Hi, the regional training authority is putting out a tender for its technical colleges and I want us in it. Their machining centres stand idle because nobody is free to load them. They want a machine tending cell: a six-axis collaborative arm on a wheeled cart that a teacher rolls up to one machine this week and another the next. Plan on 200 a year. Acceptance goes by the written figures, and their own technicians do the repairs with hand tools, down to changing a joint.

The arm carries 5 kg, gripper and part together, at 850 mm reach, at 180 degrees a second in every joint. Base and wrists turn a full turn either way, with no cables hanging along the arm. It puts a part back within 0.1 mm, and mustn't fall if the power fails. Students stand beside it without a fence, so ISO 10218 and ISO/TS 15066 apply. Vices sit up to 450 mm behind the machine's front, about a metre up. We need 0.2 m² for 40 kg of blanks and 0.05 m² for 15 kg of finished parts, both 900 to 1,100 mm off the floor. Arm aside, everything stands within 1.4 by 1.4 m. Keep the cell under 200 kg, so one person can push it. There's coolant mist: IP54. A hand-held pendant with emergency stop must reach 3 m from the cart.

Given interfaces: grippers to ISO 9409-1-50-4-M6, single-phase 230 V, air at 6 bar through G1/4, and the machine's 24 V signals. The colleges also own fixed stands that the arm and its controller must move onto: four M8 threads on a 132 mm circle, with two 8 mm pins on that circle, midway between screws, and a 30 mm cable hole in the middle. We have the usual automation builder's shop: machining, sheet metal, welding, printing and assembly, plus outside suppliers for forgings, castings, stampings, mouldings, extrusions, rubber, electronics and drives.

**Design reasoning**

**Where the arm stands**

One arm has to sweep both the vice and the blanks. Docked, the cart touches the machine with two bumpers whose faces lie 504 mm behind its middle. An arm in the middle of the deck would reach 850 − 504 = 346 mm into the machine, 100 mm short. I move the base axis 180 mm toward the machine, which gives 526 mm. Going further would lose the blanks at the operator's end: the far corner of their platform is already 891 mm from the axis. A blank whose middle is 50 mm in from both edges stands at 821 mm, so that is the rule for loading. The base also sits 90 mm to one side, away from the stand for finished parts.

The blank platform is 900 x 270 mm (0.24 m²) and the stand 225 x 270 mm (0.06 m²), both 995 mm high. The arm stands lower, on the deck at 805 mm, so its shoulder comes out at 982 mm, level with the work. Links of 425 and 392 mm plus 100 mm of wrist put the tool face 917 mm out with the gripper pointing down.

**Two joints, used six times**

The worst load is the arm stretched out level. The payload asks 5 x 9.81 x 0.917 = 45 N m of the shoulder, and by my mass estimate the arm itself asks about 66, so 111 N m in all.

A planetary reducer with 3 arcminutes of play would let the tool wander 0.7 mm at 850 mm. I take strain wave gears, 101:1, with a crossed roller bearing that also carries the tilting moment. 180°/s is 30 rpm, or 3,030 rpm at the motor, so the large motors get a 3,100 rpm winding at 48 V. They give 1.7 N m x 101 x 65 % = 112 N m. The size 25 gear is rated 108 N m on average and 157 at peak, and I limit the joint to 150. The wrists get high-torque size 14 gears, 14 N m average and 36 peak, and I limit those joints to 28. Their motors give 0.25 N m x 101 x 65 % = 16 N m. Three joints of each size mean that a college stocks two drives. An 18-bit ring on the output side resolves 850 x 2π / 2¹⁸ = 0.02 mm at full reach.

For power failure I compare a friction brake with a pin that drops between the lugs of a star on the motor shaft. The pin needs only a 2 W solenoid, and it holds by shape. Its price is that the joint can sink by one lug: 360 / (6 x 101) = 0.6°, or 9 mm at 850 mm. The star is held between friction washers, so that a blow on the locked arm slips it before the gear suffers. With 310 N of spring, two faces at 17.8 mm mean radius and friction of 0.15 to 0.25, a large joint slips at 167 to 279 N m, before the gear's own friction is added. The gear's momentary limit is 284, and that friction can carry the upper end past it. Before release the brake spring must be softened, yet still hold the load, or the washers' friction kept in a closer range; the upper end is then to be tested.

The housings wrap a cored space round the motor barrel, which a cutter can't reach. At 1,200 housings a year in three shapes, sand casting in A356 suits better than dies. All seats of the drive are bored in one chucking. The links are 6061 tubes, 86 x 2.5 and 75 x 2 mm, bonded and pinned onto turned collars. The upper tube sees 150 N m / 11.8 cm³ = 13 MPa at its bored ends, so stiffness sets its size: a 50 mm tube of the same wall would bend five times as much.

Large joints meet in V-clamps with two M5 screws each. A flange with screws along the axis would need them outside the 118 mm body, where a key can reach. Wrist joints use a spigot and eight radial M3 screws. Rubber bands cover both. Caps are moulded, 600 a year of each size.

**Wires that turn with the arm**

Drives in the control box would send eighteen motor leads and all the encoder cables through the turning base. I put a drive board in each joint instead. Only a 48 V pair and one three-core wire, for the bus and a hold line, run from board to board. They pass through tubes inside the hollow shafts, with bores of 19 and 9 mm. A nylon saddle holds them at one end and a rubber grip at the other, so they twist in between and not at a crimp. The hold line alone feeds brake coils and gate drivers, so opening it drops every pin.

The supply's 12.5 A limit sits just under the smallest power plug's 13 A. It gives 600 W. One large joint lifting 111 N m at full speed takes 111 x 3.14 / 0.65 = 536 W before the motor's own losses, so two can't do that together. Even for one, only 64 W are left for those losses and the other joints. They have to be worked out; if they come to more, supply and plugs must grow.

**A cart that can be bolted differently**

Machines differ between colleges, so fixtures will move. A welded frame of 45 x 3 mm steel tube weighs 4.0 kg/m and fixes every position. A 45 mm T-slot profile in 6063 weighs 2.3 kg/m and takes a screw anywhere. Profiles are sawn, and joining plates are laser-cut.

The deck is laid with 90 x 45 mm planks. The arm's 15 mm plate is screwed to two of them, and 150 N m puts 150 / (2 x 0.09) = 833 N on each screw. One plank alone would sag about 1.2 mm, so two 90 mm deep beams below tie seven planks together.

The arm's controller has its own folded steel box with a handle, because it must go with the arm to a college's stand. Breaker, logic controller, safety relay and machine socket stay in a second cabinet. Both stand on the shelf. The pendant's cable lies there in five turns of 200 mm, 3.1 m of spare length. Air preparation sits on the front leg, and two valves wait with plugged ports for a gripper.

**Putting it together**

Joints are built aside and tested as units. The frame goes up with sprung nuts already in the slots, then deck, beams, boxes and platforms. The foot goes down with its cable dropped through the deck, and the joints follow from the base outward. Wires are plugged and tied last, and then the caps close. To change a large joint, a technician props up the arm, takes off the caps, cuts the wires' ties and unplugs them, rolls the bands aside and opens two clamps.

**Against the brief**

- Payload 5 kg at 850 mm: not shown yet. The shoulder bears about 100 N m by the same estimate against the gear's average 108, too close for an estimated mass. The arm has to be weighed and, if it comes out heavier, its elbow and wrist joints lightened, as the two link tubes weigh only about 0.7 kg. Fully stretched, the shoulder bears 111, and up to 116 with the load's centre 100 mm beyond a tool face that points outward. That is over the motor's continuous 112, so such poses must be brief. At wrist 1 a load centred 100 mm from the tool face asks 5 x 9.81 x 0.223 = 10.9 N m, and 12.2 with the wrist's own 1.3, against the gear's average 14. A plain size 14 bears 11, which would do for 5 kg only within 70 mm, and for 4.4 kg at 100 mm. A larger gear would weigh on the shoulder.
- Reach 850 mm: met, 917 mm with the tool down. Vice at 450 mm: met, 526 mm.
- 180°/s: missed at full reach, and wherever the tool is over 0.25 / 3.14 = 0.08 m from the turning axis. Beside people the tool is held to 250 mm/s, so the stretched arm turns at 0.25 / 0.917 = 0.27 rad/s, or 16°/s. Full speed needs laser scanners on the cart that see nobody near on its three open sides. Their places, wiring and fields have to be worked out from the arm's stopping distance; they aren't in the model below, and hold up its release. The speed itself is to be tested under load; the large motors' winding has only 2 % in hand, and the small motors' must still be specified for 3,030 rpm.
- Full turns of base and wrists, no outside cables: met with an electric gripper; the wires' twisting life is to be tested. An air gripper's hoses would still hang outside the arm and limit its turns. Question to the buyer: will the colleges take electric grippers only?
- 0.1 mm: to be tested.
- Power failure: met from standstill, after sinking up to 0.6° a joint: the weakest clutches hold 167 N m against the shoulder's 116, and 70 x 2 x 0.0103 x 0.15 x 101 = 22 against wrist 1's 12.2; how far the star slips on as it catches, most of all on a moving arm, is to be tested. At full speed the load alone brings 0.5 x 5 x 2.88² = 21 J; the weakest clutch, with 167 − 111 = 56 N m to spare, would let it fall 0.3 m, gear friction aside, and the arm's own moving mass adds to that. So the arm's power supply has a 400 J buffer: both its outputs at full load take (600 + 96) x 0.5 s = 348 J. It reports that the mains have failed, and the motors brake the arm as in an emergency stop before the pins drop. On a stretched arm that is falling, 150 − 111 = 39 N m are left to brake with, and the load alone takes 5 x 0.917² x 3.14 / 39 = 0.34 s from full speed. The arm's own 66 N m, with its mass about 0.6 m out, add 66 / 9.81 x 0.6 = 4.0 kg m² to the load's 4.2, so the whole arm takes about 8.2 x 3.14 / 39 = 0.66 s. In the 116 N m pose it is 9.2 x 3.14 / 34 = 0.85 s. From full speed the 0.5 s are missed, and the pins would catch an arm that still turns; from 250 mm/s it takes 8.2 x 0.27 / 39 = 0.06 s. Full speed at full reach therefore also needs a cut-off after 1 s and a buffer of 696 x 1 = 696 J. Both are still open, like the scanners, and the stopping times are to be tested.
- ISO 10218 and ISO/TS 15066: to be tested. A force sensor in the tool mount and motor currents sense contact, but a full payload already puts 49 N on that sensor; the emergency stop brakes first, then cuts power within 0.5 s. The load's 21 J at full speed is over ten times what ISO/TS 15066 allows on a chest, so the safety board limits tool and elbow to 250 mm/s. Even if all 20.6 kg of the arm moved that fast with the load, it would be 0.5 x 25.6 x 0.25² = 0.8 J, half of the 1.6 J allowed there. Blows to the head have to be prevented altogether, so limits to the arm's space must still be worked out. Contact tests, also with a hand caught against the vice, must show whether the limit has to go lower.
- Platforms: area and height met. 40 kg spread over two 810 mm rails gives about 3 MPa, where 6063-T6 yields at some 170, and the 15 kg stand rests on four uprights.
- Floor space: met, 1.19 m from panel to bumpers and 1.23 m across with the castors' levers swung outward.
- Mass: met by estimate, about 160 kg.
- IP54: to be tested; joints, caps, doors and pendant have seals, and the control box breathes through filters.
- Pendant 3 m: met, about 3.5 m beyond the cart's edge on the pendant's side.
- Tool face, foot pattern, 230 V, air and machine signals: met. On the cart the control box gets its mains and its safety link from the cabinet, so each cell needs a kit for fixed stands, which isn't drawn yet: a mains cord with plug, and a cord that joins the stand's own stop contacts to the safety board. They use the two glands that the cabinet's cords leave free.
- Repairs with hand tools: met by construction; the time is to be tested.
- 200 a year: the processes suit it; not costed.

Other trade-offs: the pendant's locating bosses are slender and take no side load, and the drive boards' bus lines must be tried against static discharge. The boards' current sensing is calibrated when each joint is tested as a unit, and sawn and cut edges of the cart are deburred before assembly.

design.py (build123d, millimetres) builds the pieces and their assembly, and ends with product, the parts list, where each made piece names the folder of its shop programs. Part 1 of 5:

FILE: design.py
"""Machine tending cell: a six-axis collaborative arm (5 kg, 850 mm) on a wheeled T-slot cart."""
import math
from collections import defaultdict, namedtuple
from functools import cache
from types import SimpleNamespace

from build123d import *


# ---------------------------------------------------------------- arm: axes and pose
ARM_AT = (-90, 180)
SHOULDER_HEIGHT = 162.5
UPPER_ARM, FOREARM = 425, 392.2
UPPER_OFFSET, FOREARM_OFFSET, WRIST_OFFSET = 138, 7, 133.3
WRIST_STEP, TOOL_STEP = 99.7, 99.6
AXES = ("base", "shoulder", "elbow", "wrist 1", "wrist 2", "wrist 3")
LINKS = ("cart", "shoulder link", "upper arm", "forearm", "wrist link 1", "wrist link 2", "tool link")
POSE = (0, -110, 104, 60, -108, 160)
TRAVEL, SPEED, RATIO = 360, 180, 101

# ---------------------------------------------------------------- joint modules
# A module's z runs along its axis from the housing's front face to the cap; its side port points along +x.
Wave = namedtuple("Wave", "width thickness fitted free newtons")  # a two-turn crest-to-crest wave spring
Plug = namedtuple("Plug", "poles pitch width height hole amps")  # a keyed board socket with its plug
SIGNAL_PLUG, BRAKE_PLUG, TOOL_PLUG = Plug(3, 1.5, 4, 6, 0.7, 1), Plug(2, 2, 4.5, 6, 0.8, 2), Plug(8, 1.25, 4, 4.5, 0.5, 1)
Core = namedtuple("Core", "lane finish plug pole")  # a link wire: its place in the flat bundle, and the plug and pole that it has at both ends
CORES = (Core(-1, "red plastic", "", 1), Core(0, "black plastic", "", 2), Core(1, "white plastic", " signal", 2))  # +48 V, 0 V, and bus with hold line
LARGE = SimpleNamespace(
    name="Large", r=59, out=63.5, gap=12, rim=101.5, top=133, crown=13,
    rated=108, peak=150,
    wall=4, front=0.6, ring_top=58, barrel_r=47, rear=85, throat_r=32, lug_x=50, lug_z=117, post_r=47.5,  # casting
    gear_r=55, pitch_r=31.75, spline_r=42.5, spline=(4, 14), race=(17, 35), hat=3, cam_hub=(11, 24),  # size 25 gear
    bolt=4, bolts=12, gear_pcd=102, out_pcd=77, gear_screw=35, out_screw=25, head_z=-1.5,
    shoulder=43, motor_r=42.5, stack=16, overhang=5.5, stator_rim=2.2, gap_r=31.5, rotor_bore=51,  # motor
    bearing=(30, 42, 7), nose=28, flat=0.8, shaft_bore=23, tube=(22, 1.5), tube_bearing=(20, 27, 4),
    preload=Wave(2.9, 0.6, 1.7, 5, 160),  # 170 N at the shaft's stop, over the gear's 120 N of thrust
    clutch=Wave(4.7, 0.6, 3.5, 6.2, 310),
    nose_seal=(26, 34, 4), plate_seal=(30, 40, 4), output_seal=(106, 112, 4), plate_hub=(25, 29),
    star=(21, 33.5, 2), pin_r=36, pin=(4, 10), solenoid_d=16, guide=(8, 19), ring_r=24.5,  # brake and encoders
    standoff=20, board_r=52.5, board_flat=44.5, lead_slot=(19, 9), wire=2.8, lead=2, saddle=7.5,  # the link wires are 2.5 mm2
    link_plug=Plug(2, 5, 6.5, 9, 2.1, 30), motor_plug=Plug(3, 3.96, 8.5, 9, 1.7, 20),
)
SMALL = SimpleNamespace(
    name="Small", r=39, out=46.5, gap=10, rim=73, top=101, crown=11,
    rated=14, peak=28,  # the gear bears 14 on average and 36 at peak
    wall=3.5, front=0, ring_top=42, barrel_r=29, rear=58.5, throat_r=29, lug_x=30.5, lug_z=82, post_r=28.5,  # casting
    gear_r=35, pitch_r=17.8, spline_r=25.5, spline=(3, 9), race=(11, 24), hat=2.5, cam_hub=(8, 16),  # size 14 gear
    bolt=3, bolts=8, gear_pcd=64, out_pcd=44, gear_screw=25, out_screw=16, head_z=-1,
    shoulder=30.5, motor_r=25, stack=8, overhang=4, stator_rim=1.6, gap_r=17.5, rotor_bore=26,  # motor
    bearing=(17, 26, 5), nose=15, flat=0.8, shaft_bore=11.3, tube=(10.5, 0.75), tube_bearing=(10, 15, 4),
    preload=Wave(2.1, 0.35, 1.2, 3.1, 60),  # 66 N at the shaft's stop, over the gear's 40 N of thrust
    clutch=Wave(2.7, 0.3, 2.5, 4.1, 70),
    nose_seal=(13, 19, 3), plate_seal=(17, 25, 3), output_seal=(66, 72, 4), plate_hub=(15.5, 20),
    star=(12.5, 19, 1.5), pin_r=21, pin=(2.5, 7), solenoid_d=11, guide=(5, 13), ring_r=14.5,  # brake and encoders
    standoff=17, board_r=33, board_flat=25.5, lead_slot=(13, 6), wire=1.8, lead=1.4, saddle=4,  # the link wires are 1 mm2 in ETFE
    link_plug=Plug(2, 3, 5, 7, 1.3, 13), motor_plug=Plug(3, 2.5, 6, 7, 1, 8),  # the link plug, 8.5 over its corners, passes the tube's 9 bore
)
CIRCLIPS = {15: (14.3, 1, 2.2, 3.6), 17: (16.2, 1, 2.3, 3.8), 28: (26.6, 1.5, 3.2, 4.7), 30: (28.6, 1.5, 3.5, 5)}  # DIN 471: groove, thickness, width, lug
BOARD_T, COVER_T, WASHER_T, UPPER_STANDOFF = 1.6, 2, 1, 10
READER_H, READ_GAP, POLE_T, MOTOR_RING_T, PIN_STROKE = 2.5, 0.5, 1.2, 4, 3
END_FLOAT, SHIM_T, STOP_STEP, SPRING_LEDGE = 0.2, 0.8, 0.8, 3.2  # the shim is chosen from 0.6 to 1.2 for a float of 0.15 to 0.25, half the reading gap at most
MOTOR_HUB, SET_SCREW, SET_SCREW_DROP, SET_ANGLES = 4, (2, 4), 2.3, (0, 90)  # the motor ring's hub wall and set screws
ROTOR_TURN = 155  # the rotors stand with these screws toward the low side of the housing's rim
OUT_HUB, OUT_RING_T, HUB_SLIT, HUB_SEAT, RING_SLIDE = 5, 5.4, 0.4, 2.5, 1.5  # the output ring's clamp; its seat takes up the tube's +-0.9 of length
GUIDE_FLOOR, GUIDE_SPIGOT, GUIDE_WINDOW, GUIDE_CUT, GUIDE_PILOT, SOLENOID_HOLE = 1.5, 8, 6, 1, 2.5, 4  # the brake guide
OUTLET_H, GUARD_DEEP, GUARD_WALL, GUARD_GAP, GUARD_ARC, GUARD_EAR, GUARD_THREAD = 4, 4, 1, 0.8, 30, 1.5, 5.5  # the motor leads' way out
SADDLE_T, SADDLE_W, SADDLE_NOSE, TUNNEL, TUNNEL_ROOF, TIE = 3, 8, 3, 3.5, 2.4, (2.5, 1)  # the harness saddle and its tie
GRIP_HEAD, GRIP_L, GRIP_SQUEEZE = 1, 5, 0.15  # the harness grip
SEAL_LEAD = (0.5, 1.5)  # depth and length of the cone that leads the motor shaft into the nose seal's lip
COVER_ARM, TUBE_RACE, LEAD_ANGLE = 7.2, 0.8, 111  # the motor leads pass the board's edge at that angle
for j in (LARGE, SMALL):  # the stack along the axis
    j.stator = j.shoulder + 2 + j.overhang
    j.floor = j.stator + j.stack + j.overhang + 1.5
    j.brake = j.rear + 0.5 + CIRCLIPS[j.bearing[0]][1]
    j.retainer = j.brake + 3 * WASHER_T + j.star[2] + j.clutch.fitted + CIRCLIPS[j.bearing[0]][1]
    j.pin_head = j.brake + WASHER_T + PIN_STROKE - 0.3
    j.solenoid = j.pin_head + 3.5
    j.board = j.rear + j.standoff
    j.motor_ring = j.board - READER_H - READ_GAP
    j.out_ring = j.board + BOARD_T + READER_H + READ_GAP
    j.cover = j.board + BOARD_T + UPPER_STANDOFF
    j.tube_z = -j.gap / 2
    j.tube_seat = j.cover + (COVER_T - j.tube_bearing[2]) / 2
    j.tube_end = j.tube_seat + j.tube_bearing[2] - 0.5
    j.tube_bore = j.tube[0] / 2 - j.tube[1]
    j.saddle_r = j.tube_bearing[1] / 2 + 1.5
    j.lead_r = j.board_r - 3 * j.lead
LARGE_PORT = UPPER_OFFSET - LARGE.out  # from a joint's axis to the next housing's front face
SHORT_PORT = WRIST_STEP - SMALL.out
LONG_PORT = WRIST_OFFSET - FOREARM_OFFSET - SMALL.out
RIM_SLANT, TOP_SLANT, BLEND = 20, 4, 3.2
CAP_WALL, CAP_BEAD, CAP_FLOOR, CAP_GAP = 2.3, 4.5, 2.5, 0.75
CAP_LIP, GASKET_T, GASKET_SEAT = 1, 3, 2.3  # closed-cell foam behind the cap's lip, squeezed by 28 %
POST_ANGLES, CAP_ANGLES = (50, -50, 130, -130), (130, -130)
SPOT_D, CAST_STOCK, POST_THREAD, LUG_T, WEAR_STEP, WEAR_DEEP, WEAR_BRIM = 9.2, 2, 7, 6, 1, 1.2, 0.9

# V-clamp connections, measured inward from the band's outside
NECK_IN, LIP_IN, PILOT_IN, DOWEL_IN, CLAMP_SCREW_IN = 15.5, 12.5, 25, 20, 7.5
LIP_TIP, LIP_ROOT, PILOT_H, NECK_H = 3.4, 4.2, 1.5, LARGE.gap / 2  # the clamp presses 90 N/mm, 65 MPa at the root; 150 N m lifts with 24 N/mm
CLAMP_W, CLAMP_SPLIT, CLAMP_SEAT, CLAMP_POCKET, CLAMP_THREAD, BAND_T = 11, 1.2, 7.6, 9, 10, 2
DOWEL_D, DOWEL_SLIP, DOWEL_HOLE, DOWEL_L, LEAD_IN, BAND_W = 4, 4.05, 6, 10, 0.3, 11.2
# screwed wrist connections
SPIGOT_R, COLLAR_H, RADIAL_SCREWS, RADIAL_THREAD = 33, 8.5, 8, 7.5
RADIAL_Z = COLLAR_H / 2 - SMALL.gap

FOOT_R, FOOT_SKIRT, FOOT_CONE = 74.5, 22, 76
FOOT_H = SHOULDER_HEIGHT - LARGE.out - NECK_H
FOOT_PCD, FOOT_HOLE, FOOT_POCKET, FOOT_POCKET_R, FOOT_SEAT = 132, 8.5, 24, 71, 24
EARTH_Z, EARTH_R, EARTH_THREAD, SEAT_D = 10, FOOT_R - 2.5, 9.5, 11
FOOT_BOND_R = 25  # the protective conductor's stud on the bulkhead
FOOT_HOLLOW, BULKHEAD, FOOT_DOWEL_D, FOOT_DOWEL_HOLE, FOOT_SLOT = 54, (70, 76), 8, 10, (10, 8.05)
UPPER_TUBE, FORE_TUBE = (86, 2.5), (75, 2)  # outside diameter and wall
FORE_BAND_R, ELBOW_OUT = 46, 68
ELBOW_END = 8  # the walls behind the elbow's necks: 24 MPa of bending at 150 N m
ELBOW_RISE = UPPER_OFFSET - LARGE.out - NECK_H - FOREARM_OFFSET
COLLAR_FLARE, WRIST_COLLAR = 22, 7
COLLAR_LAP, COLLAR_BORE_IN, SEAT_CUT, BOND_LINE = 35, 4.5, 0.3, 0.1
LINK_PIN, LINK_PIN_IN = (3, 6), 12  # a flush pin clocks each collar in its tube
UPPER_TUBE_L = UPPER_ARM - 2 * (LARGE_PORT - NECK_H + COLLAR_FLARE)
FORE_TUBE_L = FOREARM - ELBOW_OUT - COLLAR_FLARE - SHORT_PORT - WRIST_COLLAR

TOOL_R, TOOL_FACE, TOOL_SEAM, TOOL_SOCKET_Z = 38, SMALL.out - TOOL_STEP, -41, -17
TOOL_BORE, LEDGE_R, LEDGE, FLEXURE_T = 30, 21, (-24, -29), 6
FLEXURE_PCD, FLEXURE_HUB, FLEXURE_SPOKE, HUB_PCD, TOOL_BOARD_R = 51, 13, 4, 18, 29.5
HUB_SLOT = (4.5, 4.03)  # only its flanks hold the tool flange's second dowel
TOOL_SOCKET_R = TOOL_R - 1
FLEXURE_R, HUB_THREAD = TOOL_BORE - 0.03, 7.5
SPACER_T, SENSOR_WINDOW, SOCKET_NOTCH = 2, (14, 5), (5, 6)  # the tool board's height over the ledge, and its openings for two leads
TOOL_BOARD_Z = LEDGE[0] + SPACER_T
GAUGE, GAUGE_RADII, SPOKES, GAUGE_TERMINAL = (1.5, 3, 0.3), (15, 18.2), (60, 180, 300), (6, 6, 0.3)
ISO_SPIGOT, ISO_SPIGOT_H, ISO_RECESS, ISO_RECESS_H, ISO_PCD, ISO_THREAD, ISO_PIN_HOLE = 63, 6.5, 31.5, 6, 50, 8, 7  # ISO 9409-1-50-4-M6

# ---------------------------------------------------------------- cart
G = 45  # profile grid
CART_X, CART_Y, DECK_Z = 23 * G / 2, 21 * G / 2, 805
LEG_L, LONG_L, SIDE_L = 15 * G, 21 * G, 17 * G
LEG_Z = DECK_Z - LEG_L
SHELF_Z = LEG_Z + 3 * G
SLOT_W, SLOT_LIP, SLOT_DEEP, CORE_D, NUT_NECK = 10, 4.5, 13.5, 6.8, 3.5  # slot 10 of the 45 series
PLANKS, REAR_RAIL_Z, CROSS_RAIL_Y = 8, (LEG_Z + 8.5 * G, LEG_Z + 11.5 * G), -280
PLATE_T, TOP_T, SHELF_T, M8_HOLE = 6, 10, 6, 9
BRACKET_W, BRACKET_SEAT, LEG_THREAD = 40, 16, 22
STAND, STAND_Y, PLATFORM_H, BRIDGE_TOPS = (5 * G, 6 * G), 4.5 * G, 4 * G, 4
BRIDGE = (BRIDGE_TOPS * STAND[0], STAND[1])
AIR_POST_L, AIR_STUB_L = 9 * G, 3 * G
ARM_PLATE, ARM_PLATE_SEAT, CABLE_HOLE = (6 * G, 4 * G, 15), 15, 30
BEAM_L, BEAM_Y, BEAM_SEAT, BEAM_GRIP, BEAM_SCREWS = 13 * G, 3 * G, 14, 30, [2 * k * G for k in range(-3, 4)]
END_PLATE, CASTOR_HOLES = (70, 106, 12), (50, 84)
WHEEL_D, WHEEL_W, CASTOR_TRAIL = 80, 28, 56
CASTOR_H = LEG_Z - END_PLATE[2]
PANEL, PANEL_TILT, PANEL_ARM, PANEL_SEAT, HMI_CUTOUT = (10 * G, 6 * G), 45, 60, 27.5, (160, 110)
# joining plates: outline and holes in grid steps from the outer corner
PLATES = {
    "Leg gusset": ([(0, 0), (4, 0), (4, 1), (2, 3), (0, 3)], [(0, 0), (1, 0), (2, 0), (3, 0), (0, 1), (1, 1), (0, 2), (1, 2)]),
    "Corner gusset": ([(0, 0), (3, 0), (3, 1), (1, 3), (0, 3)], [(0, 0), (1, 0), (2, 0), (0, 1), (0, 2)]),
    "Angle plate": ([(0, 0), (3, 0), (3, 1), (1, 1), (1, 3), (0, 3)], [(0, 0), (1, 0), (2, 0), (0, 1), (0, 2)]),
}
STRAP = (86, 40)
DECK_STRAP_HOLES = [((k + 0.5) * G, 1.5 * G) for k in range(2 * PLANKS)] + [((2 * k + 1) * G, G / 2) for k in range(PLANKS)]
TOP_X, TOP_Y, PEG_PITCH = (STAND[0] - G) / 2, (STAND[1] - G) / 2, G / 2  # a platform top's rows of screw holes, and its grid
PEG_HOLE, TOP_SEAM = 5, 0.5
ARM_PLATE_SCREWS = [(x * 2.5 * G, y * G) for x in (-1, 1) for y in (-1, 1)]
PANEL_SCREWS = [(a * x * G, b * y * G) for x, y in ((3.5, 2.5), (4.5, 1.5)) for a in (-1, 1) for b in (-1, 1)]
HMI_SCREWS = [(x * 86, y * 45) for x in (-1, 1) for y in (-1, 1)]
SHELF_SCREWS = [(x * 10 * G, y * G) for x in (-1, 0, 1) for y in (-10, 9)] + [(x * 11 * G, 0) for x in (-1, 1)]
AIR_Z, AIR_BRACKET, AIR_BOLTS, AIR_SCREWS, VALVE_Z = 530, (30, -62, 94), (-50, 80), (-12, 12), (594, 676)
G14 = (13.16, 1.337)  # G1/4: diameter and pitch
AIR_LINE, AIR_IN, AIR_VALVE, AIR_FILTER, AIR_SWITCH, AIR_OUT = 29, -35, -19, 42, 80, 94  # the passage's height off the bracket, and places along it

# ---------------------------------------------------------------- enclosures and pendant
SHEET_T, DOOR_DEEP, DOOR_GAP = 1.5, 16, 4
RIM_W, SEAL_T, GLAND_HOLE, CLINCH_HOLE, CORD_D = 18, 6, 16.2, 4.2, 7.5
RELIEF, CORNER_GAP = 2.5 * SHEET_T, SHEET_T + 0.2
HINGE_R, HINGE_SCREW, LOCK_IN, LOCK_D, LOCK_REACH = 4, 8.5, 45, 19, 40
LOCK_CAM = DOOR_DEEP + DOOR_GAP + SHEET_T
SKID, SKID_T, SKID_TOP, SKID_TAB, SKID_STRAIGHT, SKID_PITCH, PLINTH_T = (214, 46, 106), 3, 26, 34, 16, 296, 8
BOX = SimpleNamespace(name="Control box", w=450, h=300, deep=200, x=-230, front=-481, z=SHELF_Z + SHELF_T + SKID[2], hinge=1, lock_y=-5, swing=180)
CABINET = SimpleNamespace(name="Cabinet", w=300, h=415, deep=180, x=175, front=-397, z=SHELF_Z + SHELF_T + PLINTH_T, hinge=-1, lock_y=5, swing=90)
for box in (BOX, CABINET):
    box.back = box.front + DOOR_DEEP + DOOR_GAP + box.deep
    box.hinges = (-box.h / 3, box.h / 3)
SKID_BOLTS = (G / 2 - CART_Y, CROSS_RAIL_Y)
PEGS, PEG, PEG_THREAD = [(-92, 64), (92, 64)], (20, 12, 12), 8  # places on the door; head, neck, length
HANDLE_PITCH, VENT_Y, VENT_H, VENT_HOLE, VENT_T, VENT_SEAT = 140, 72, 140, 100, 6, 2
# A vent: its wall, its middle from the box's back, the cover's width, the spigot's radius and depth, and its screws toward the door and up.
Vent = namedtuple("Vent", "side z w r deep screws")
VENTS = {
    "Filter fan": Vent(-1, 62, 110, 49, 28, [(0, -63), (0, 63)]),  # on the free side, behind the leg
    "Outlet filter": Vent(1, 82, 136, 46.5, 8, [(61, -50), (61, 50)]),  # hooked in at the back; its screws stand in front of the cabinet
}
BOX_UNITS = {"Arm power supply": (-95, 20), "Robot controller": (95, 20)}
UNIT_H, UNIT_SCREWS, BOX_GLANDS, BOX_GLAND_Z, ARM_SOCKET_X = 180, 120, (-100, 75, 110), 40, 15
CHOPPER, CHOPPER_AT = (140, 28, 50), (115, 130)
CABINET_BOLTS, CABINET_GLANDS, DIN_SCREWS = (-110, 110), [(x, -120) for x in (-90, 0, 45, 90)], 236
MAINS_AT, MACHINE_AT, EARTH_AT, SOCKET_HOLE = (-90, 120), (60, 120), (-27, -105), 20.3  # on the enclosures' backs
EARTH_BAR, EARTH_BAR_AT, EARTH_BAR_SCREWS, EARTH_WAYS, BOND_AT = (70, 10, 14), (-45, -66), 60, (-18, -6, 6, 18), (120, -80)
TOOTHED_T, ARM_BOND_AT = 0.5, (55, -110)
DOOR_EARTH_IN, DOOR_EARTH_Z, CASE_EARTH_IN = 60, 10, 60  # studs of the doors' earth straps
WINDOW, WINDOW_X = (150, 285), 18
PENDANT, PENDANT_SPLIT, PENDANT_WALL, PENDANT_AT = (300, 231, 50), 32, 3, (-64, 652)
PENDANT_SHOULDER, PENDANT_CROWN, SCREEN, SCREEN_Y, SCREEN_BEVEL = 208, 82, (262, 164), 100, 1.5
STOP_AT, POWER_AT, PENDANT_GLAND_Z, MARKER_DROP = (-22, 206), (27, 206), 18, 107
SPARE_X, SPARE_R, SPARE_TURNS, SPARE_PITCH = -70, 100, 5, 8  # the pendant's 4.5 m cable lies coiled on the shelf behind the boxes
PENDANT_SCREWS = [(side * x, y) for side in (-1, 1) for x, y in ((137, 28), (137, 186), (60, 217))]
SCREEN_T, SCREEN_RIBS = 7, [(x * 105, SCREEN_Y + y * 62) for x in (-1, 1) for y in (-1, 1)]
PENDANT_LIP, PENDANT_REBATE, PENDANT_PILOT, PENDANT_SEAT = 1, 2, 1.5, PENDANT_SPLIT - 4
HOOK, HOOK_T, HOOK_LIP, HOOK_SCREWS = (36, 13.4, 48), 2, 16, [(-9, 186), (9, 186)]
HANGER, HANGER_NOTCH, HANGER_EAR = (80, 120), (HOOK[0] + 2, 10), 10
HOOK_TOP = PENDANT[1] + 1.5 - HANGER_NOTCH[1]

# ---------------------------------------------------------------- standard parts
PITCH = {2: 0.4, 3: 0.5, 4: 0.7, 5: 0.8, 6: 1, 8: 1.25}
CLEAR = {2: 2.2, 3: 3.4, 4: 4.5, 5: 5.5, 6: 6.6, 8: M8_HOLE}
HEADS = {  # diameter, height, key
    "ISO4762": {2: (3.8, 2, 1.5), 3: (5.5, 3, 2.5), 4: (7, 4, 3), 5: (8.5, 5, 4), 6: (10, 6, 5), 8: (13, 8, 6)},
    "ISO7380": {3: (5.7, 1.65, 2), 4: (7.6, 2.2, 2.5), 5: (9.5, 2.75, 3), 6: (10.5, 3.3, 4), 8: (14, 4.4, 5)},
    "ISO10642": {3: (6.72, 1.86, 2), 5: (11.2, 3.1, 3), 8: (17.92, 4.96, 5)},
}
INSERT_NUTS = {3: (5.5, 2.4, 4), 4: (7, 3.2, 5), 8: (13, 6.8, 9.2)}  # ISO 10511: flats, hexagon, height
UP, DOWN = (Align.CENTER, Align.CENTER, Align.MIN), (Align.CENTER, Align.CENTER, Align.MAX)
X, Y, Z = Vector(1, 0, 0), Vector(0, 1, 0), Vector(0, 0, 1)
FLIP = Rot(180, 0, 0)


# ================================================================ shared features
def polar(r, angle):
    return r * math.cos(math.radians(angle)), r * math.sin(math.radians(angle))


def bolt_circle(pcd, count, start=0):
    return [polar(pcd / 2, start + 360 * k / count) for k in range(count)]


FOOT_SCREWS, FOOT_DOWELS, ISO_SCREWS = bolt_circle(FOOT_PCD, 4, 45), bolt_circle(FOOT_PCD, 2, 90), bolt_circle(ISO_PCD, 4, 45)
FLEXURE_SCREWS, TOOL_BOARD_SCREWS, HUB_SCREWS = bolt_circle(FLEXURE_PCD, 6, 30), bolt_circle(FLEXURE_PCD, 3, 60), bolt_circle(HUB_PCD, 4, 45)
HUB_DOWELS = bolt_circle(HUB_PCD, 2, 90)
for j in (LARGE, SMALL):
    j.gear_bolts, j.out_bolts = (bolt_circle(pcd, j.bolts, 180 / j.bolts) for pcd in (j.gear_pcd, j.out_pcd))
    j.guard_screw = (j.lead_slot[0] / 2 + 4, j.pin_r)
    j.saddle_screws = bolt_circle(2 * j.saddle_r + 10, 2, POST_ANGLES[0])


def outline(points, plane=Plane.XZ):
    """A closed sketch through the points; on the XZ plane it is the half section of a turned piece."""
    with BuildSketch(plane) as sketch:
        with BuildLine():
            Polyline(*points, close=True)
        make_face()
    return sketch.sketch


def turned(points):
    with BuildPart() as piece:
        revolve(outline(points), Axis.Z)
    return piece.part


def ring(inner_r, outer_r, z0, z1):
    return turned([(inner_r, z0), (outer_r, z0), (outer_r, z1), (inner_r, z1)])


def core_drill(d):
    return round(d - PITCH[d] + 0.01, 1)


@cache
def reamed(d, depth):
    """A blind dowel hole down from z = 0, with its lead-in."""
    return turned([(0, 0), (d / 2 + LEAD_IN, 0), (d / 2, -LEAD_IN), (d / 2, -depth), (0, -depth - 0.18 * d)])


@cache
def tapped(d, depth):
    """A blind thread down from z = 0; the core hole goes two pitches further."""
    core, deep = core_drill(d) / 2, depth + 2 * PITCH[d]
    return turned([(0, 0), (d / 2, 0), (d / 2, -depth), (core, -depth), (core, -deep), (0, -deep - 0.36 * core)])


@cache
def countersunk(d, depth):
    head, hole = HEADS["ISO10642"][d][0] / 2, CLEAR[d] / 2
    return turned([(0, 0.3), (head + 0.3, 0.3), (hole, hole - head), (hole, -depth), (0, -depth)])


def radial(r, z):
    """The places of a wrist connection's screws, their z pointing outward."""
    return [Rot(0, 0, 360 * k / RADIAL_SCREWS) * Pos(r, 0, z) * Rot(0, 90, 0) for k in range(RADIAL_SCREWS)]


def port_frame(j, port):
    """Where the next module's front face lies on a side port."""
    return Pos(port, 0, j.out) * Rot(0, 90, 0)


def slanted(height, angle):
    """The plane through the joint's axis at that height which rises toward the port."""
    return Plane(origin=(0, 0, height), x_dir=X.rotate(Axis.Y, -angle), z_dir=Z.rotate(Axis.Y, -angle))


def lip(band_r):
    """The V-lip and neck under a clamp, from the mating face at z = 0."""
    return [(band_r - LIP_IN - 0.3, 0), (band_r - LIP_IN, 0.3), (band_r - LIP_IN, LIP_TIP), (band_r - NECK_IN, LIP_ROOT), (band_r - NECK_IN, NECK_H)]


def pilot(band_r):
    """The spigot that centres a clamped connection, 0.04 under its recess."""
    r = band_r - PILOT_IN - 0.02
    return [(r - 0.4, -PILOT_H), (r, 0.4 - PILOT_H), (r, 0)]


def recess(band_r):
    r = band_r - PILOT_IN
    return [(r + 0.3, 0), (r, 0.3), (r, PILOT_H + 1)]


def dowel_at(band_r):
    """One dowel clocks a clamped connection: pressed in beside the recess, a slip fit beside the pilot."""
    return band_r - DOWEL_IN, 0


def clamp_port(band_r):
    """The lipped mouth of a casting, with its recess."""
    throat = band_r - PILOT_IN - CAST_STOCK
    return turned([*lip(band_r), (throat, NECK_H), (throat, PILOT_H + 1), *recess(band_r)[::-1]])


# ================================================================ arm: castings
def housing_skin(j, port, stock=0):
    """Barrel and side port, blended and cut off at the cap's rim; stock lengthens the three machined ends."""
    with BuildPart() as skin:
        with Locations((0, 0, j.front - stock)):
            Cylinder(j.r, j.top + 10, align=UP, rotation=(0, 0, 180))
        with Locations(port_frame(j, 0)):
            Cylinder(j.r - 1, port - j.gap + stock, align=UP)
        fillet(skin.edges().filter_by(GeomType.BSPLINE), BLEND)
        split(bisect_by=slanted(j.rim + stock, RIM_SLANT), keep=Keep.BOTTOM)
    return skin.part


def housing_room(j, port):
    """The cored room behind the gear: round the motor barrel, under the cap and out through the port"""
    inside, end, back = j.r - j.wall, port - j.gap, j.rear + CAST_STOCK
    with BuildPart() as room:
        revolve(outline([(0, back), (j.barrel_r - j.wall - CAST_STOCK, back), (j.barrel_r, j.rear - j.wall), (j.barrel_r + 0.5, j.ring_top + 2), (j.barrel_r + 2, j.ring_top),
                         (inside - 2, j.ring_top), (inside, j.ring_top + 2), (inside, j.top + 20), (0, j.top + 20)]).rotate(Axis.Z, 180), Axis.Z)
        with BuildSketch(Plane.YZ):
            with Locations((0, j.out)):
                Circle(inside - 1)
            split(bisect_by=Plane.XZ.offset(-j.ring_top - 3), keep=Keep.BOTTOM)
        ears = extrude(amount=j.r - 0.5, mode=Mode.PRIVATE)
        add(ears - Cylinder(inside - 3, j.top, align=UP, rotation=(0, 0, 180), mode=Mode.PRIVATE))
        with Locations(port_frame(j, j.r - 0.5)):
            Cylinder(j.throat_r, port - j.r + 25, align=UP)
            if end - j.r > 2 * j.wall:
                Cylinder(inside - 1, end - j.wall - j.r, align=UP)
        with BuildSketch(Plane.XY.offset(j.ring_top - 1)):  # ribs that carry the standoffs
            for angle in POST_ANGLES:
                with Locations(Rot(0, 0, angle) * Pos(j.post_r + 5, 0)):
                    SlotCenterToCenter(10, SPOT_D - 1)
        extrude(amount=back - j.ring_top + 1, mode=Mode.SUBTRACT)
        with BuildSketch(Plane.XY.offset(j.lug_z - LUG_T)):  # lug for the cap's third screw
            with Locations((j.lug_x + 5, 0)):
                SlotCenterToCenter(10, SPOT_D - 1)
        extrude(amount=LUG_T + CAST_STOCK, mode=Mode.SUBTRACT)
    return room.part


def housing_bore(j):
    """Output seal's seat, gear seat, stator seat (bonded, 0.05 of play), rear bearing seat, the shaft's stop and the spring's pocket, all bored from the front"""
    stator, seat, shim = j.motor_r + 0.025, j.bearing[1] / 2, j.floor + j.bearing[2] + SHIM_T
    stop, end, pocket, ledge = shim + END_FLOAT, shim + j.preload.fitted, seat - STOP_STEP, seat - SPRING_LEDGE
    free, mouth, step = j.motor_r - j.stator_rim / 2, j.gear_r + WEAR_STEP, j.front + WEAR_DEEP + j.output_seal[2]
    return [(mouth + 0.3, j.front), (mouth, j.front + 0.3), (mouth, step), (j.gear_r + 0.3, step), (j.gear_r, step + 0.3),
            (j.gear_r, j.shoulder), (stator + 0.5, j.shoulder), (stator, j.shoulder + 0.5), (stator, j.stator + j.stack),
            (free, j.stator + j.stack), (free, j.floor), (seat + 0.5, j.floor), (seat, j.floor + 0.5), (seat, stop), (pocket, stop), (pocket, end), (ledge, end), (ledge, j.rear + CAST_STOCK)]


def posts(j):
    return [polar(j.post_r, angle) for angle in POST_ANGLES]


def gear_thread(j):
    return j.race[0] + j.gear_screw - j.shoulder + 1.5


def housing(j, port):
    mouth = port_frame(j, port)
    with BuildPart() as case:
        add(housing_skin(j, port))
        add(housing_room(j, port), mode=Mode.SUBTRACT)
        revolve(outline([(0, 0), *housing_bore(j), (0, j.rear + CAST_STOCK)]), Axis.Z, mode=Mode.SUBTRACT)
        with Locations((0, 0, j.rear)):
            Cylinder(j.barrel_r - j.wall + 0.5, CAST_STOCK + 1, align=UP, mode=Mode.SUBTRACT)
            with Locations(*posts(j)):
                Cylinder(SPOT_D / 2, CAST_STOCK + 1, align=UP, mode=Mode.SUBTRACT)
                add(tapped(3, POST_THREAD), mode=Mode.SUBTRACT)
            with Locations((-j.pin_r, 0)):  # seat of the brake guide
                Cylinder(j.guide[0] / 2, j.rear - j.floor, align=DOWN, mode=Mode.SUBTRACT)
            with Locations(j.guard_screw):
                add(tapped(3, GUARD_THREAD), mode=Mode.SUBTRACT)
        with BuildSketch(Plane.XY.offset(j.rear)):  # the motor's plug passes this slot, and its lead outlet clocks the stator in it
            with Locations((0, j.pin_r)):
                SlotOverall(*j.lead_slot)
        extrude(amount=j.floor - 0.5 - j.rear, mode=Mode.SUBTRACT)
        with Locations((j.lug_x, 0, j.lug_z)):
            Cylinder(SPOT_D / 2, CAST_STOCK + 1, align=UP, mode=Mode.SUBTRACT)
            Cylinder(1.5, LUG_T, align=DOWN, mode=Mode.SUBTRACT)
        with Locations(*[Pos(x, y, j.shoulder) * FLIP for x, y in j.gear_bolts]):
            add(tapped(j.bolt, gear_thread(j)), mode=Mode.SUBTRACT)
        if j is LARGE:
            with Locations(mouth * Pos(0, 0, -NECK_H) * FLIP):
                add(clamp_port(j.r))
                with Locations(Pos(dowel_at(j.r)) * FLIP):
                    add(reamed(DOWEL_D, DOWEL_HOLE), mode=Mode.SUBTRACT)
        else:
            with Locations(mouth):
                add(turned(wrist_socket()))
                with Locations(*radial(j.r - BAND_T, RADIAL_Z)):
                    add(countersunk(3, 5), mode=Mode.SUBTRACT)
    return case.part


def wrist_socket():
    """The collar that takes a wrist joint's output flange"""
    outer, top = SMALL.r - BAND_T, COLLAR_H - SMALL.gap
    return [(SPIGOT_R, -SMALL.gap), (SPIGOT_R, top - 0.5), (SPIGOT_R + 0.5, top), (outer, top), (outer, -SMALL.gap)]


def make_large_housing():
    return housing(LARGE, LARGE_PORT)


def make_small_housing():
    return housing(SMALL, SHORT_PORT)


def make_long_wrist_housing():
    return housing(SMALL, LONG_PORT)


def elbow_body(wall=0):
    """Circles fanned about the inner corner, from the elbow joint's band to the forearm's."""
    big, small, z0, x1 = LARGE.r - 1 - wall, FORE_BAND_R - 1 - wall, NECK_H, ELBOW_OUT - NECK_H
    with BuildPart() as bend:
        for angle in range(0, 91, 10):
            c, s = polar(1, angle)
            inner, outer = (Vector(x1 + (side * big - x1) * c, 0, z0 + (ELBOW_RISE - side * small - z0) * s) for side in (1, -1))
            with BuildSketch(Plane(origin=(inner + outer) / 2, x_dir=inner - outer, z_dir=(inner - outer).cross(Y))):
                Circle((inner - outer).length / 2)
        loft()
        if wall:
            split(bisect_by=Plane.XY.offset(z0 + ELBOW_END))
            split(bisect_by=Plane.YZ.offset(x1 - ELBOW_END), keep=Keep.BOTTOM)
    return bend.part


ELBOW_MOUTHS = ((Location(), LARGE.r), (Pos(ELBOW_OUT, 0, ELBOW_RISE) * Rot(0, -90, 0), FORE_BAND_R))


def make_elbow():
    with BuildPart() as elbow:
        add(elbow_body())
        add(elbow_body(LARGE.wall), mode=Mode.SUBTRACT)
        for mouth, band_r in ELBOW_MOUTHS:
            with Locations(mouth):
                Cylinder(band_r - PILOT_IN - CAST_STOCK, NECK_H + ELBOW_END + 1, align=UP, mode=Mode.SUBTRACT)
                add(clamp_port(band_r))
                with Locations(Pos(dowel_at(band_r)) * FLIP):
                    add(reamed(DOWEL_D, DOWEL_HOLE), mode=Mode.SUBTRACT)
    return elbow.part


# ================================================================ arm: caps
def oval(r, height, angle):
    """The slanted section of an upright cylinder."""
    with BuildSketch(slanted(height, angle)) as sketch:
        Ellipse(r / math.cos(math.radians(angle)), r)
    return sketch.sketch


def cap_crown(j, wall=0):
    """The cap's dome; with a wall, the room in it, which runs out past the rim."""
    low, sections = j.rim + (-0.5 if wall else CAP_GAP + CAP_BEAD), []
    for angle in (0, 15, 30, 45, 58, 70, 80, 88):
        c, rise = polar(1, angle)
        inset = 1.3 + 1.8 * rise + (j.crown - 3) * (1 - c) ** 2
        sections.append(oval(j.r - inset - wall * (1 - 0.5 * (1 - c) ** 2), low + (j.top - wall - low) * rise, RIM_SLANT + (TOP_SLANT - RIM_SLANT) * rise))
    with BuildPart() as crown:
        loft(sections)
    return crown.part


def cap_skin(j):
    with BuildPart() as skin:
        loft([oval(j.r + 0.1, j.rim + CAP_GAP, RIM_SLANT), oval(j.r - 0.2, j.rim + CAP_GAP + CAP_BEAD, RIM_SLANT)])
        add(cap_crown(j))
    return skin.part


def cap_rebate(j):
    """The gasket's room behind the cap's lip"""
    with BuildPart() as rebate:
        extrude(oval(j.r - CAP_LIP, j.rim + GASKET_SEAT, RIM_SLANT), GASKET_SEAT, dir=-Z)
    return rebate.part


def cap_seats(j):
    return [(j.lug_x, 0, j.lug_z), *[(*polar(j.post_r, angle), j.cover + COVER_T) for angle in CAP_ANGLES]]


def cap_boss():
    return turned([(0, 0), (4.4, 0), (5.1, 40), (0, 40)])


def cap_well():
    return turned([(0, 0), (1.7, 0), (1.75, CAP_FLOOR), (3.05, CAP_FLOOR), (3.55, 30), (0, 30)])


def cap(j):
    with BuildPart() as lid:
        add(cap_skin(j))
        add(cap_crown(j, CAP_WALL), mode=Mode.SUBTRACT)
        add(cap_rebate(j), mode=Mode.SUBTRACT)
        under_skin = cap_crown(j, CAP_WALL / 2) + extrude(oval(j.r - 3, j.rim, RIM_SLANT), 10, dir=-Z, mode=Mode.PRIVATE)
        add([under_skin & (Pos(seat) * cap_boss()) for seat in cap_seats(j)])
        with Locations(*cap_seats(j)):
            add(cap_well(), mode=Mode.SUBTRACT)
    return lid.part


def gasket(j):
    with BuildPart() as seal:
        with BuildSketch():
            for r, mode in ((j.r - CAP_LIP - 0.3, Mode.ADD), (j.r - 3.9, Mode.SUBTRACT)):
                Ellipse(r / math.cos(math.radians(RIM_SLANT)), r, mode=mode)
        extrude(amount=GASKET_T)
    return seal.part


def make_large_cap():
    return cap(LARGE)


def make_small_cap():
    return cap(SMALL)


def make_large_gasket():
    return gasket(LARGE)


def make_small_gasket():
    return gasket(SMALL)


# ================================================================ arm: foot, tubes and connections
def foot_section():
    outer = [(FOOT_R - 0.5, 0), (FOOT_R, 0.5), (FOOT_R, FOOT_SKIRT), (LARGE.r - 1, FOOT_CONE), (LARGE.r - 1, FOOT_H - NECK_H), *[(r, FOOT_H - z) for r, z in lip(LARGE.r)[::-1]]]
    above = [*[(r, FOOT_H - z) for r, z in recess(LARGE.r)[:2]], (LARGE.r - PILOT_IN, BULKHEAD[1]), (10, BULKHEAD[1])]
    below = [(FOOT_HOLLOW + 1, 0), (FOOT_HOLLOW, 1), (FOOT_HOLLOW, BULKHEAD[0] - 4), (FOOT_HOLLOW - 4, BULKHEAD[0]), (10, BULKHEAD[0])]
    return outer, above, below


def make_foot():
    outer, above, below = foot_section()
    with BuildPart() as foot:
        revolve(outline(outer + above + below[::-1]), Axis.Z)  # the middle hole is M20 x 1.5, for the connector
        with BuildSketch(Plane.XY.offset(FOOT_SEAT)):
            with PolarLocations(FOOT_POCKET_R + 10, 4, 45):
                SlotCenterToCenter(20, FOOT_POCKET)
        extrude(amount=FOOT_H, mode=Mode.SUBTRACT)
        with PolarLocations(FOOT_PCD / 2, 4, 45):
            Cylinder(FOOT_HOLE / 2, FOOT_SEAT, align=UP, mode=Mode.SUBTRACT)
        with Locations(Pos(FOOT_DOWELS[0]) * FLIP):  # a hole and a slot take the plate's two pins
            add(reamed(FOOT_SLOT[1], FOOT_DOWEL_HOLE), mode=Mode.SUBTRACT)
        with BuildSketch():
            with Locations(FOOT_DOWELS[1]):
                SlotOverall(*FOOT_SLOT, rotation=90)
        extrude(amount=FOOT_DOWEL_HOLE, mode=Mode.SUBTRACT)
        with Locations((*dowel_at(LARGE.r), FOOT_H)):
            add(reamed(DOWEL_D, DOWEL_HOLE), mode=Mode.SUBTRACT)
        with Locations((FOOT_BOND_R, 0, BULKHEAD[0])):  # M4, for the arm cable's protective conductor
            Cylinder(2, BULKHEAD[1] - BULKHEAD[0], align=UP, mode=Mode.SUBTRACT)
        with Locations(Pos(EARTH_R, 0, EARTH_Z) * Rot(0, 90, 0)):  # spare earth screw, for the user's bond to a machine
            Cylinder(SEAT_D / 2, 3, align=UP, mode=Mode.SUBTRACT)
            add(tapped(5, EARTH_THREAD), mode=Mode.SUBTRACT)
    return foot.part


def tube_seat(tube):
    return tube[0] / 2 - tube[1] + SEAT_CUT


def collar_lap(tube, z):
    """The spigot that a link tube is bonded onto with epoxy: 1.1 MPa of shear at 150 N m"""
    r = tube_seat(tube) - BOND_LINE
    return [(tube[0] / 2, z), (r, z), (r, z + COLLAR_LAP - 1.5), (r - 0.5, z + COLLAR_LAP)]


def pin_spot(tube, z):
    """Where a link's clocking pin enters, its z pointing outward."""
    return Pos(-tube[0] / 2, 0, z) * Rot(0, -90, 0)


def tube_pins(tube, length):
    return [pin_spot(tube, z) for z in (LINK_PIN_IN, length - LINK_PIN_IN)]


def pin_hole():
    return ring(0, LINK_PIN[0] / 2, -LINK_PIN[1], 0)


def collar_section(band_r, tube):
    bore, wide = band_r - PILOT_IN - 3, tube[0] / 2 - COLLAR_BORE_IN
    outer = [*pilot(band_r), *lip(band_r), (band_r - 1, NECK_H), (band_r - 1, NECK_H + 4), *collar_lap(tube, COLLAR_FLARE)]
    return outer, [(bore, -PILOT_H), (bore, 10), (wide - 2, 10), (wide, 12), (wide, COLLAR_FLARE + COLLAR_LAP)]


def collar(band_r, tube):
    outer, inner = collar_section(band_r, tube)
    with BuildPart() as piece:
        revolve(outline(outer + inner[::-1]), Axis.Z)
        with Locations(Pos(dowel_at(band_r)) * FLIP):
            add(reamed(DOWEL_SLIP, DOWEL_HOLE), mode=Mode.SUBTRACT)
        add(pin_spot(tube, COLLAR_FLARE + LINK_PIN_IN) * pin_hole(), mode=Mode.SUBTRACT)
    return piece.part


def make_upper_collar():
    return collar(LARGE.r, UPPER_TUBE)


def make_forearm_collar():
    return collar(FORE_BAND_R, FORE_TUBE)


def wrist_spigot():
    r = SPIGOT_R - 0.02
    return [(r - 0.5, -SMALL.gap), (r, 0.5 - SMALL.gap)]


def wrist_collar_section():
    wide, flange = FORE_TUBE[0] / 2 - COLLAR_BORE_IN, SMALL.r - 0.5
    outer = [*wrist_spigot(), (SPIGOT_R - 0.02, -1), (flange, -1), (flange, WRIST_COLLAR - 2), *collar_lap(FORE_TUBE, WRIST_COLLAR)]
    return outer, [(26, -SMALL.gap), (26, 3), (wide - 2, 3), (wide, 5), (wide, WRIST_COLLAR + COLLAR_LAP)]


def make_wrist_collar():
    outer, inner = wrist_collar_section()
    with BuildPart() as piece:
        revolve(outline(outer + inner[::-1]), Axis.Z)
        with Locations(*radial(SPIGOT_R, RADIAL_Z)):
            Cylinder(1.5, 8, align=DOWN, mode=Mode.SUBTRACT)
        add(pin_spot(FORE_TUBE, WRIST_COLLAR + LINK_PIN_IN) * pin_hole(), mode=Mode.SUBTRACT)
    return piece.part


def tube_end(tube):
    seat, bore, deep = tube_seat(tube), tube[0] / 2 - tube[1], COLLAR_LAP + 1
    return [(tube[0] / 2, 0), (seat + 0.3, 0), (seat, 0.6), (seat, deep), (bore, deep + 0.6)]


def link_tube(tube, length):
    with BuildPart() as pipe:
        revolve(outline(tube_end(tube) + [(r, length - z) for r, z in tube_end(tube)[::-1]]), Axis.Z)
        with Locations(*tube_pins(tube, length)):
            add(pin_hole(), mode=Mode.SUBTRACT)
    return pipe.part


def make_upper_tube():
    return link_tube(UPPER_TUBE, UPPER_TUBE_L)


def make_forearm_tube():
    return link_tube(FORE_TUBE, FORE_TUBE_L)


def clamp_groove(band_r):
    """One flank of the clamp's V, from the bore to the groove's floor."""
    slope = (LIP_ROOT - LIP_TIP) / (NECK_IN - LIP_IN)
    return [(band_r - NECK_IN + 0.5, LIP_ROOT - 0.5 * slope), (band_r - LIP_IN + 0.3, LIP_TIP - 0.3 * slope)]

def clamp_half(band_r):
    """Two like halves make a clamp: each has one screw seat and one M5 thread; 3.5 N m, on the forearm's 2.5 N m"""
    flank, screw = clamp_groove(band_r), band_r - CLAMP_SCREW_IN
    side = [(band_r - BAND_T, CLAMP_W / 2), (flank[0][0], CLAMP_W / 2), *flank]
    with BuildPart() as half:
        revolve(outline(side + [(r, -z) for r, z in side[::-1]]), Axis.Z)
        split(bisect_by=Plane.XZ.offset(-CLAMP_SPLIT / 2), keep=Keep.BOTTOM)
        with Locations(Pos(screw, CLAMP_SEAT) * Rot(-90, 0, 0)):
            Cylinder(CLEAR[5] / 2, band_r, mode=Mode.SUBTRACT)
        with BuildSketch(Plane.XZ.offset(-CLAMP_SEAT)):
            with Locations((screw + 5, 0)):
                SlotCenterToCenter(10, CLAMP_POCKET)
        extrude(amount=-band_r, mode=Mode.SUBTRACT)
        with Locations(Pos(-screw, CLAMP_SPLIT / 2) * Rot(90, 0, 0)):
            add(tapped(5, CLAMP_THREAD), mode=Mode.SUBTRACT)
    return half.part


def make_large_clamp():
    return clamp_half(LARGE.r)


def make_forearm_clamp():
    return clamp_half(FORE_BAND_R)


def band(r, z0, z1):
    """Its bore is a little over 2 % smaller than the seat that it is stretched onto."""
    return ring(round(0.978 * (r - BAND_T), 1), r, z0, z1)


def make_large_band():
    return band(LARGE.r, -BAND_W / 2, BAND_W / 2)


def make_forearm_band():
    return band(FORE_BAND_R, -BAND_W / 2, BAND_W / 2)


def make_small_band():
    return band(SMALL.r, -SMALL.gap, -1)


def wear_ring_section(j):
    """The band slides on its brim and shuts it in. It keeps chips off the output seal, and clears the flange by 0.3, also when cold."""
    seat, bore, deep = j.gear_r + WEAR_STEP + 0.04, j.gear_r - 1.7, j.front + WEAR_DEEP
    outer = [(j.r - 0.3, j.front - WEAR_BRIM), (j.r - 0.3, j.front), (seat, j.front), (seat, deep - 0.3), (seat - 0.3, deep)]
    return outer, [(bore, outer[0][1]), (bore, deep)]


def wear_ring(j):
    outer, inner = wear_ring_section(j)
    return turned(outer + inner[::-1])


def make_large_wear_ring():
    return wear_ring(LARGE)


def make_small_wear_ring():
    return wear_ring(SMALL)


# ================================================================ arm: made pieces inside a joint
def flange_section(j):
    face, rim, boss, seal, tube = j.spline[0], j.gear_r - 2.02, j.nose_seal[1] / 2 + 2, j.nose_seal[1] / 2, j.tube[0] / 2 + 0.05
    top, centring = face - 0.5 + j.nose_seal[2], j.pitch_r + 0.98
    front = [(r, z - NECK_H) for r, z in pilot(j.r) + lip(j.r)] + [(rim, 0)] if j is LARGE else wrist_spigot()
    outer = [*front, (rim, face - 0.5), (rim - 0.5, face), (centring, face), (centring, face + 0.7), (centring - 0.3, face + 1), (boss, face + 1), (boss, top)]
    inner = [(tube + 0.5, front[0][1]), (tube - 1, front[0][1] + 1), (tube - 1, j.tube_z), (tube, j.tube_z), (tube, face - 1.5), (seal - 2, face - 1.5),
             (seal - 2, face - 0.5), (seal, face - 0.5), (seal, top - 0.6), (seal + 0.3, top)]
    return outer, inner


def output_flange(j):
    outer, inner = flange_section(j)
    with BuildPart() as flange:
        revolve(outline(outer + inner[::-1]), Axis.Z)
        with Locations(*[(x, y, j.head_z) for x, y in j.out_bolts]):
            Cylinder(CLEAR[j.bolt] / 2, j.gap, align=UP, mode=Mode.SUBTRACT)
            Cylinder(HEADS["ISO4762"][j.bolt][0] / 2 + 0.25, j.gap, align=DOWN, mode=Mode.SUBTRACT)
        if j is LARGE:
            with Locations(Pos(*dowel_at(j.r), -NECK_H) * FLIP):
                add(reamed(DOWEL_SLIP, DOWEL_HOLE), mode=Mode.SUBTRACT)
        else:
            with Locations(*radial(SPIGOT_R, RADIAL_Z)):
                add(tapped(3, RADIAL_THREAD), mode=Mode.SUBTRACT)
    return flange.part


def make_large_output_flange():
    return output_flange(LARGE)


def make_small_output_flange():
    return output_flange(SMALL)


def bearing_plate_section(j):
    """Its rim is g5 in the gear's H6 seat, and centres the wave generator within 0.025."""
    (hub, nose), rim, face = j.plate_hub, j.gear_r - 0.01, j.race[1] + j.hat
    seal, seat, floor = j.plate_seal[1] / 2, j.bearing[1] / 2, j.shoulder - j.bearing[2]
    outer = [(hub - 0.5, nose), (hub, nose + 0.5), (hub, face), (rim, face), (rim, j.shoulder - 0.5), (rim - 0.5, j.shoulder)]
    inner = [(seal + 0.3, nose), (seal, nose + 0.6), (seal, nose + j.plate_seal[2]), (seat - 2, nose + j.plate_seal[2]), (seat - 2, floor), (seat, floor),
             (seat, j.shoulder - 0.5), (seat + 0.5, j.shoulder)]
    return outer, inner


def bearing_plate(j):
    outer, inner = bearing_plate_section(j)
    with BuildPart() as plate:
        revolve(outline(outer + inner[::-1]), Axis.Z)
        with Locations(*j.gear_bolts):
            Cylinder(CLEAR[j.bolt] / 2, j.shoulder, align=UP, mode=Mode.SUBTRACT)
    return plate.part


def make_large_bearing_plate():
    return bearing_plate(LARGE)


def make_small_bearing_plate():
    return bearing_plate(SMALL)


def shaft_section(j):
    """Round land for the nose seal, nose for the wave generator, bearing seats (k5), collar and bonded rotor seat. Behind the rear bearing it is 0.02 under size, for brake and encoder ring."""
    land, land_end = j.nose_seal[0] / 2, j.spline[0] + j.nose_seal[2] - 0.2
    nose, seat, slip, rotor = j.nose / 2 - 0.01, j.bearing[0] / 2 + 0.005, j.bearing[0] / 2 - 0.01, j.rotor_bore / 2 - 0.02
    start, end, step, magnets = j.spline[0] - 1, j.motor_ring, j.bearing[0] / 2 + 1.3, j.stator - 2
    return [(land - SEAL_LEAD[0], start), (land, start + SEAL_LEAD[1]), (land, land_end), (nose - 0.2, land_end), (nose, land_end + 0.2),
            (nose, j.cam_hub[1]), (seat - 0.3, j.cam_hub[1]), (seat, j.cam_hub[1] + 1), (seat, j.shoulder), (step, j.shoulder),
            (step, magnets - 1.5), (rotor + 1.5, magnets - 1.5), (rotor + 1.5, magnets), (rotor, magnets), (rotor, j.stator + j.stack - 0.5), (rotor - 0.5, j.stator + j.stack),
            (step, j.stator + j.stack), (step, j.floor), (seat, j.floor), (seat, j.brake - 0.5), (slip, j.brake - 0.5), (slip, end - 0.5), (slip - 0.3, end)]


def shaft_grooves(j):
    """DIN 471 grooves: radius and both flanks."""
    return [(CIRCLIPS[d][0] / 2, z - CIRCLIPS[d][1], z + 0.1) for d, z in ((j.nose, j.cam_hub[0]), (j.bearing[0], j.brake), (j.bearing[0], j.retainer - 0.1))]


def shaft_flats(j):
    """The flats that drive the wave generator, and the brake's washers with the encoder ring: height over the axis, closed end, open end."""
    return [(j.nose / 2 - j.flat, j.cam_hub[1] - 1, j.spline[0] + j.nose_seal[2] - 0.2), (j.bearing[0] / 2 - j.flat, j.brake - 0.5, j.motor_ring)]


def motor_shaft(j):
    outer = shaft_section(j)
    with BuildPart() as shaft:
        revolve(outline([*outer, (j.shaft_bore / 2, outer[-1][1]), (j.shaft_bore / 2, outer[0][1])]), Axis.Z)
        for r, z0, z1 in shaft_grooves(j):
            add(ring(r, r + 2, z0, z1), mode=Mode.SUBTRACT)
        for x, z0, z1 in shaft_flats(j):
            with Locations((x + 1, 0, (z0 + z1) / 2)):
                Box(2, j.nose, abs(z1 - z0), mode=Mode.SUBTRACT)
    return shaft.part


def make_large_motor_shaft():
    return motor_shaft(LARGE)


def make_small_motor_shaft():
    return motor_shaft(SMALL)


def cable_tube_seat(j):
    """The turned end, 0.02 under size, on which the output encoder ring and the tube's bearing slide: from the end to the shoulder."""
    seat, shoulder = j.tube_bearing[0] / 2 - 0.01, j.out_ring - RING_SLIDE
    return [(seat - 0.1, j.tube_end), (seat, j.tube_end - 0.4), (seat, shoulder), (j.tube[0] / 2, shoulder)]


def cable_tube(j):
    return turned([*cable_tube_seat(j), (j.tube[0] / 2, j.tube_z), (j.tube_bore, j.tube_z), (j.tube_bore, j.tube_end)])


def make_large_cable_tube():
    return cable_tube(LARGE)


def make_small_cable_tube():
    return cable_tube(SMALL)


def brake_star(j):
    root, tip, thickness = j.star
    with BuildPart() as star:
        with BuildSketch() as flat:
            with PolarLocations(0, 6, 30):  # tapered lugs spread the pin's blow over their length
                Polygon((0.85 * root, -0.3 * root), (tip, -thickness), (tip, thickness), (0.85 * root, 0.3 * root), align=None)
            Circle(tip - 0.1, mode=Mode.INTERSECT)
            Circle(root)
            fillet([v for v in flat.vertices() if abs(math.hypot(v.X, v.Y) - root) < 0.01 and abs(v.Y) > 0.01], thickness)
            Circle(j.bearing[0] / 2 + 0.15, mode=Mode.SUBTRACT)
        extrude(amount=thickness)
    return star.part


def make_large_brake_star():
    return brake_star(LARGE)


def make_small_brake_star():
    return brake_star(SMALL)


def cover_bore(j):
    """The tube's bearing is pressed in (N7, 0.015 tight) and comes off with the plate."""
    return j.tube_bearing[1] - 0.015


def cover_plate(j):
    """It carries the cable tube's bearing and the harness saddle, and leaves the plugs open between its arms.
    The solenoid's screw has 0.5 of float, so that the brake guide alone places the solenoid."""
    bore = cover_bore(j) / 2
    with BuildPart() as plate:
        with BuildSketch():
            Circle(j.ring_r - 1)
            for angle in POST_ANGLES:
                with Locations(polar(j.post_r / 2, angle)):
                    SlotCenterToCenter(j.post_r, COVER_ARM, rotation=angle)
            Polygon((0, 0), posts(j)[2], (-j.pin_r - j.solenoid_d / 2, 0), posts(j)[3], align=None)
            Circle(bore, mode=Mode.SUBTRACT)
            for places, d in ((posts(j), CLEAR[3]), ([(-j.pin_r, 0)], SOLENOID_HOLE), (j.saddle_screws, 3)):
                with Locations(*places):
                    Circle(d / 2, mode=Mode.SUBTRACT)
        extrude(amount=COVER_T)
        Cone(bore + LEAD_IN, bore, LEAD_IN, align=UP, mode=Mode.SUBTRACT)
    return plate.part


def make_large_cover_plate():
    return cover_plate(LARGE)


def make_small_cover_plate():
    return cover_plate(SMALL)


def brake_guide_section(j):
    """From the housing's rear face at z = 0: the spigot, 0.03 tight; inside, the solenoid's pilot and the pin's bore, both cut in one chucking."""
    spigot, r, pilot_r, pin, top = j.guide[0] / 2 + 0.015, j.guide[1] / 2, j.solenoid_d / 2, j.pin[0] / 2, j.solenoid + GUIDE_PILOT - j.rear
    outer = [(spigot - LEAD_IN, -GUIDE_SPIGOT), (spigot, 0.8 - GUIDE_SPIGOT), (spigot, 0), (r, 0), (r, top)]
    return outer, [(pilot_r + LEAD_IN, top), (pilot_r, top - LEAD_IN), (pilot_r, GUIDE_FLOOR), (pin, GUIDE_FLOOR), (pin, -GUIDE_SPIGOT)]


def brake_guide(j):
    """It holds solenoid and pin in line within 0.05; the pin would bind from 0.22. The star's lugs run through its window."""
    outer, inner = brake_guide_section(j)
    with BuildPart() as guide:
        revolve(outline(outer + inner), Axis.Z)
        with Locations((GUIDE_CUT, 0, GUIDE_FLOOR)):
            Box(j.guide[1], j.guide[1], GUIDE_WINDOW, align=(Align.MIN, Align.CENTER, Align.MIN), mode=Mode.SUBTRACT)
    return guide.part


def make_large_brake_guide():
    return brake_guide(LARGE)


def make_small_brake_guide():
    return brake_guide(SMALL)


def lead_guard(j):
    """From the housing's rear face at z = 0. It lines the slot, holds the three motor leads, which are laid in through a slit, and walls them off from the brake star."""
    inner, lead_y = j.star[1] + GUARD_GAP, j.pin_r + 1
    top = j.brake + WASHER_T + j.star[2] + 3 - j.rear
    with BuildPart() as guard:
        with BuildSketch(Plane.XY.offset(GUARD_EAR)):
            with Locations((0, j.pin_r)):
                SlotOverall(*[size - 0.4 for size in j.lead_slot])
        extrude(amount=-GUARD_EAR - GUARD_DEEP)
        with BuildSketch():
            SlotCenterPoint((j.guard_screw[0] / 2, j.pin_r), j.guard_screw, 5.6)
        extrude(amount=GUARD_EAR)
        revolve(outline([(inner, 0), (inner + GUARD_WALL, 0), (inner + GUARD_WALL, top), (inner, top)]).rotate(Axis.Z, 90 - GUARD_ARC / 2), Axis.Z, 1.5 * GUARD_ARC)
        with BuildSketch(Plane.XY.offset(GUARD_EAR)):
            with Locations((0, lead_y)):
                SlotOverall(3 * j.lead + 0.6, j.lead + 0.4)
                Rectangle(j.lead, j.lead_slot[1], align=(Align.CENTER, Align.MIN))
            with Locations(j.guard_screw):
                Circle(CLEAR[3] / 2)
        extrude(amount=-GUARD_EAR - GUARD_DEEP, mode=Mode.SUBTRACT)
    return guard.part


def make_large_lead_guard():
    return lead_guard(LARGE)


def make_small_lead_guard():
    return lead_guard(SMALL)
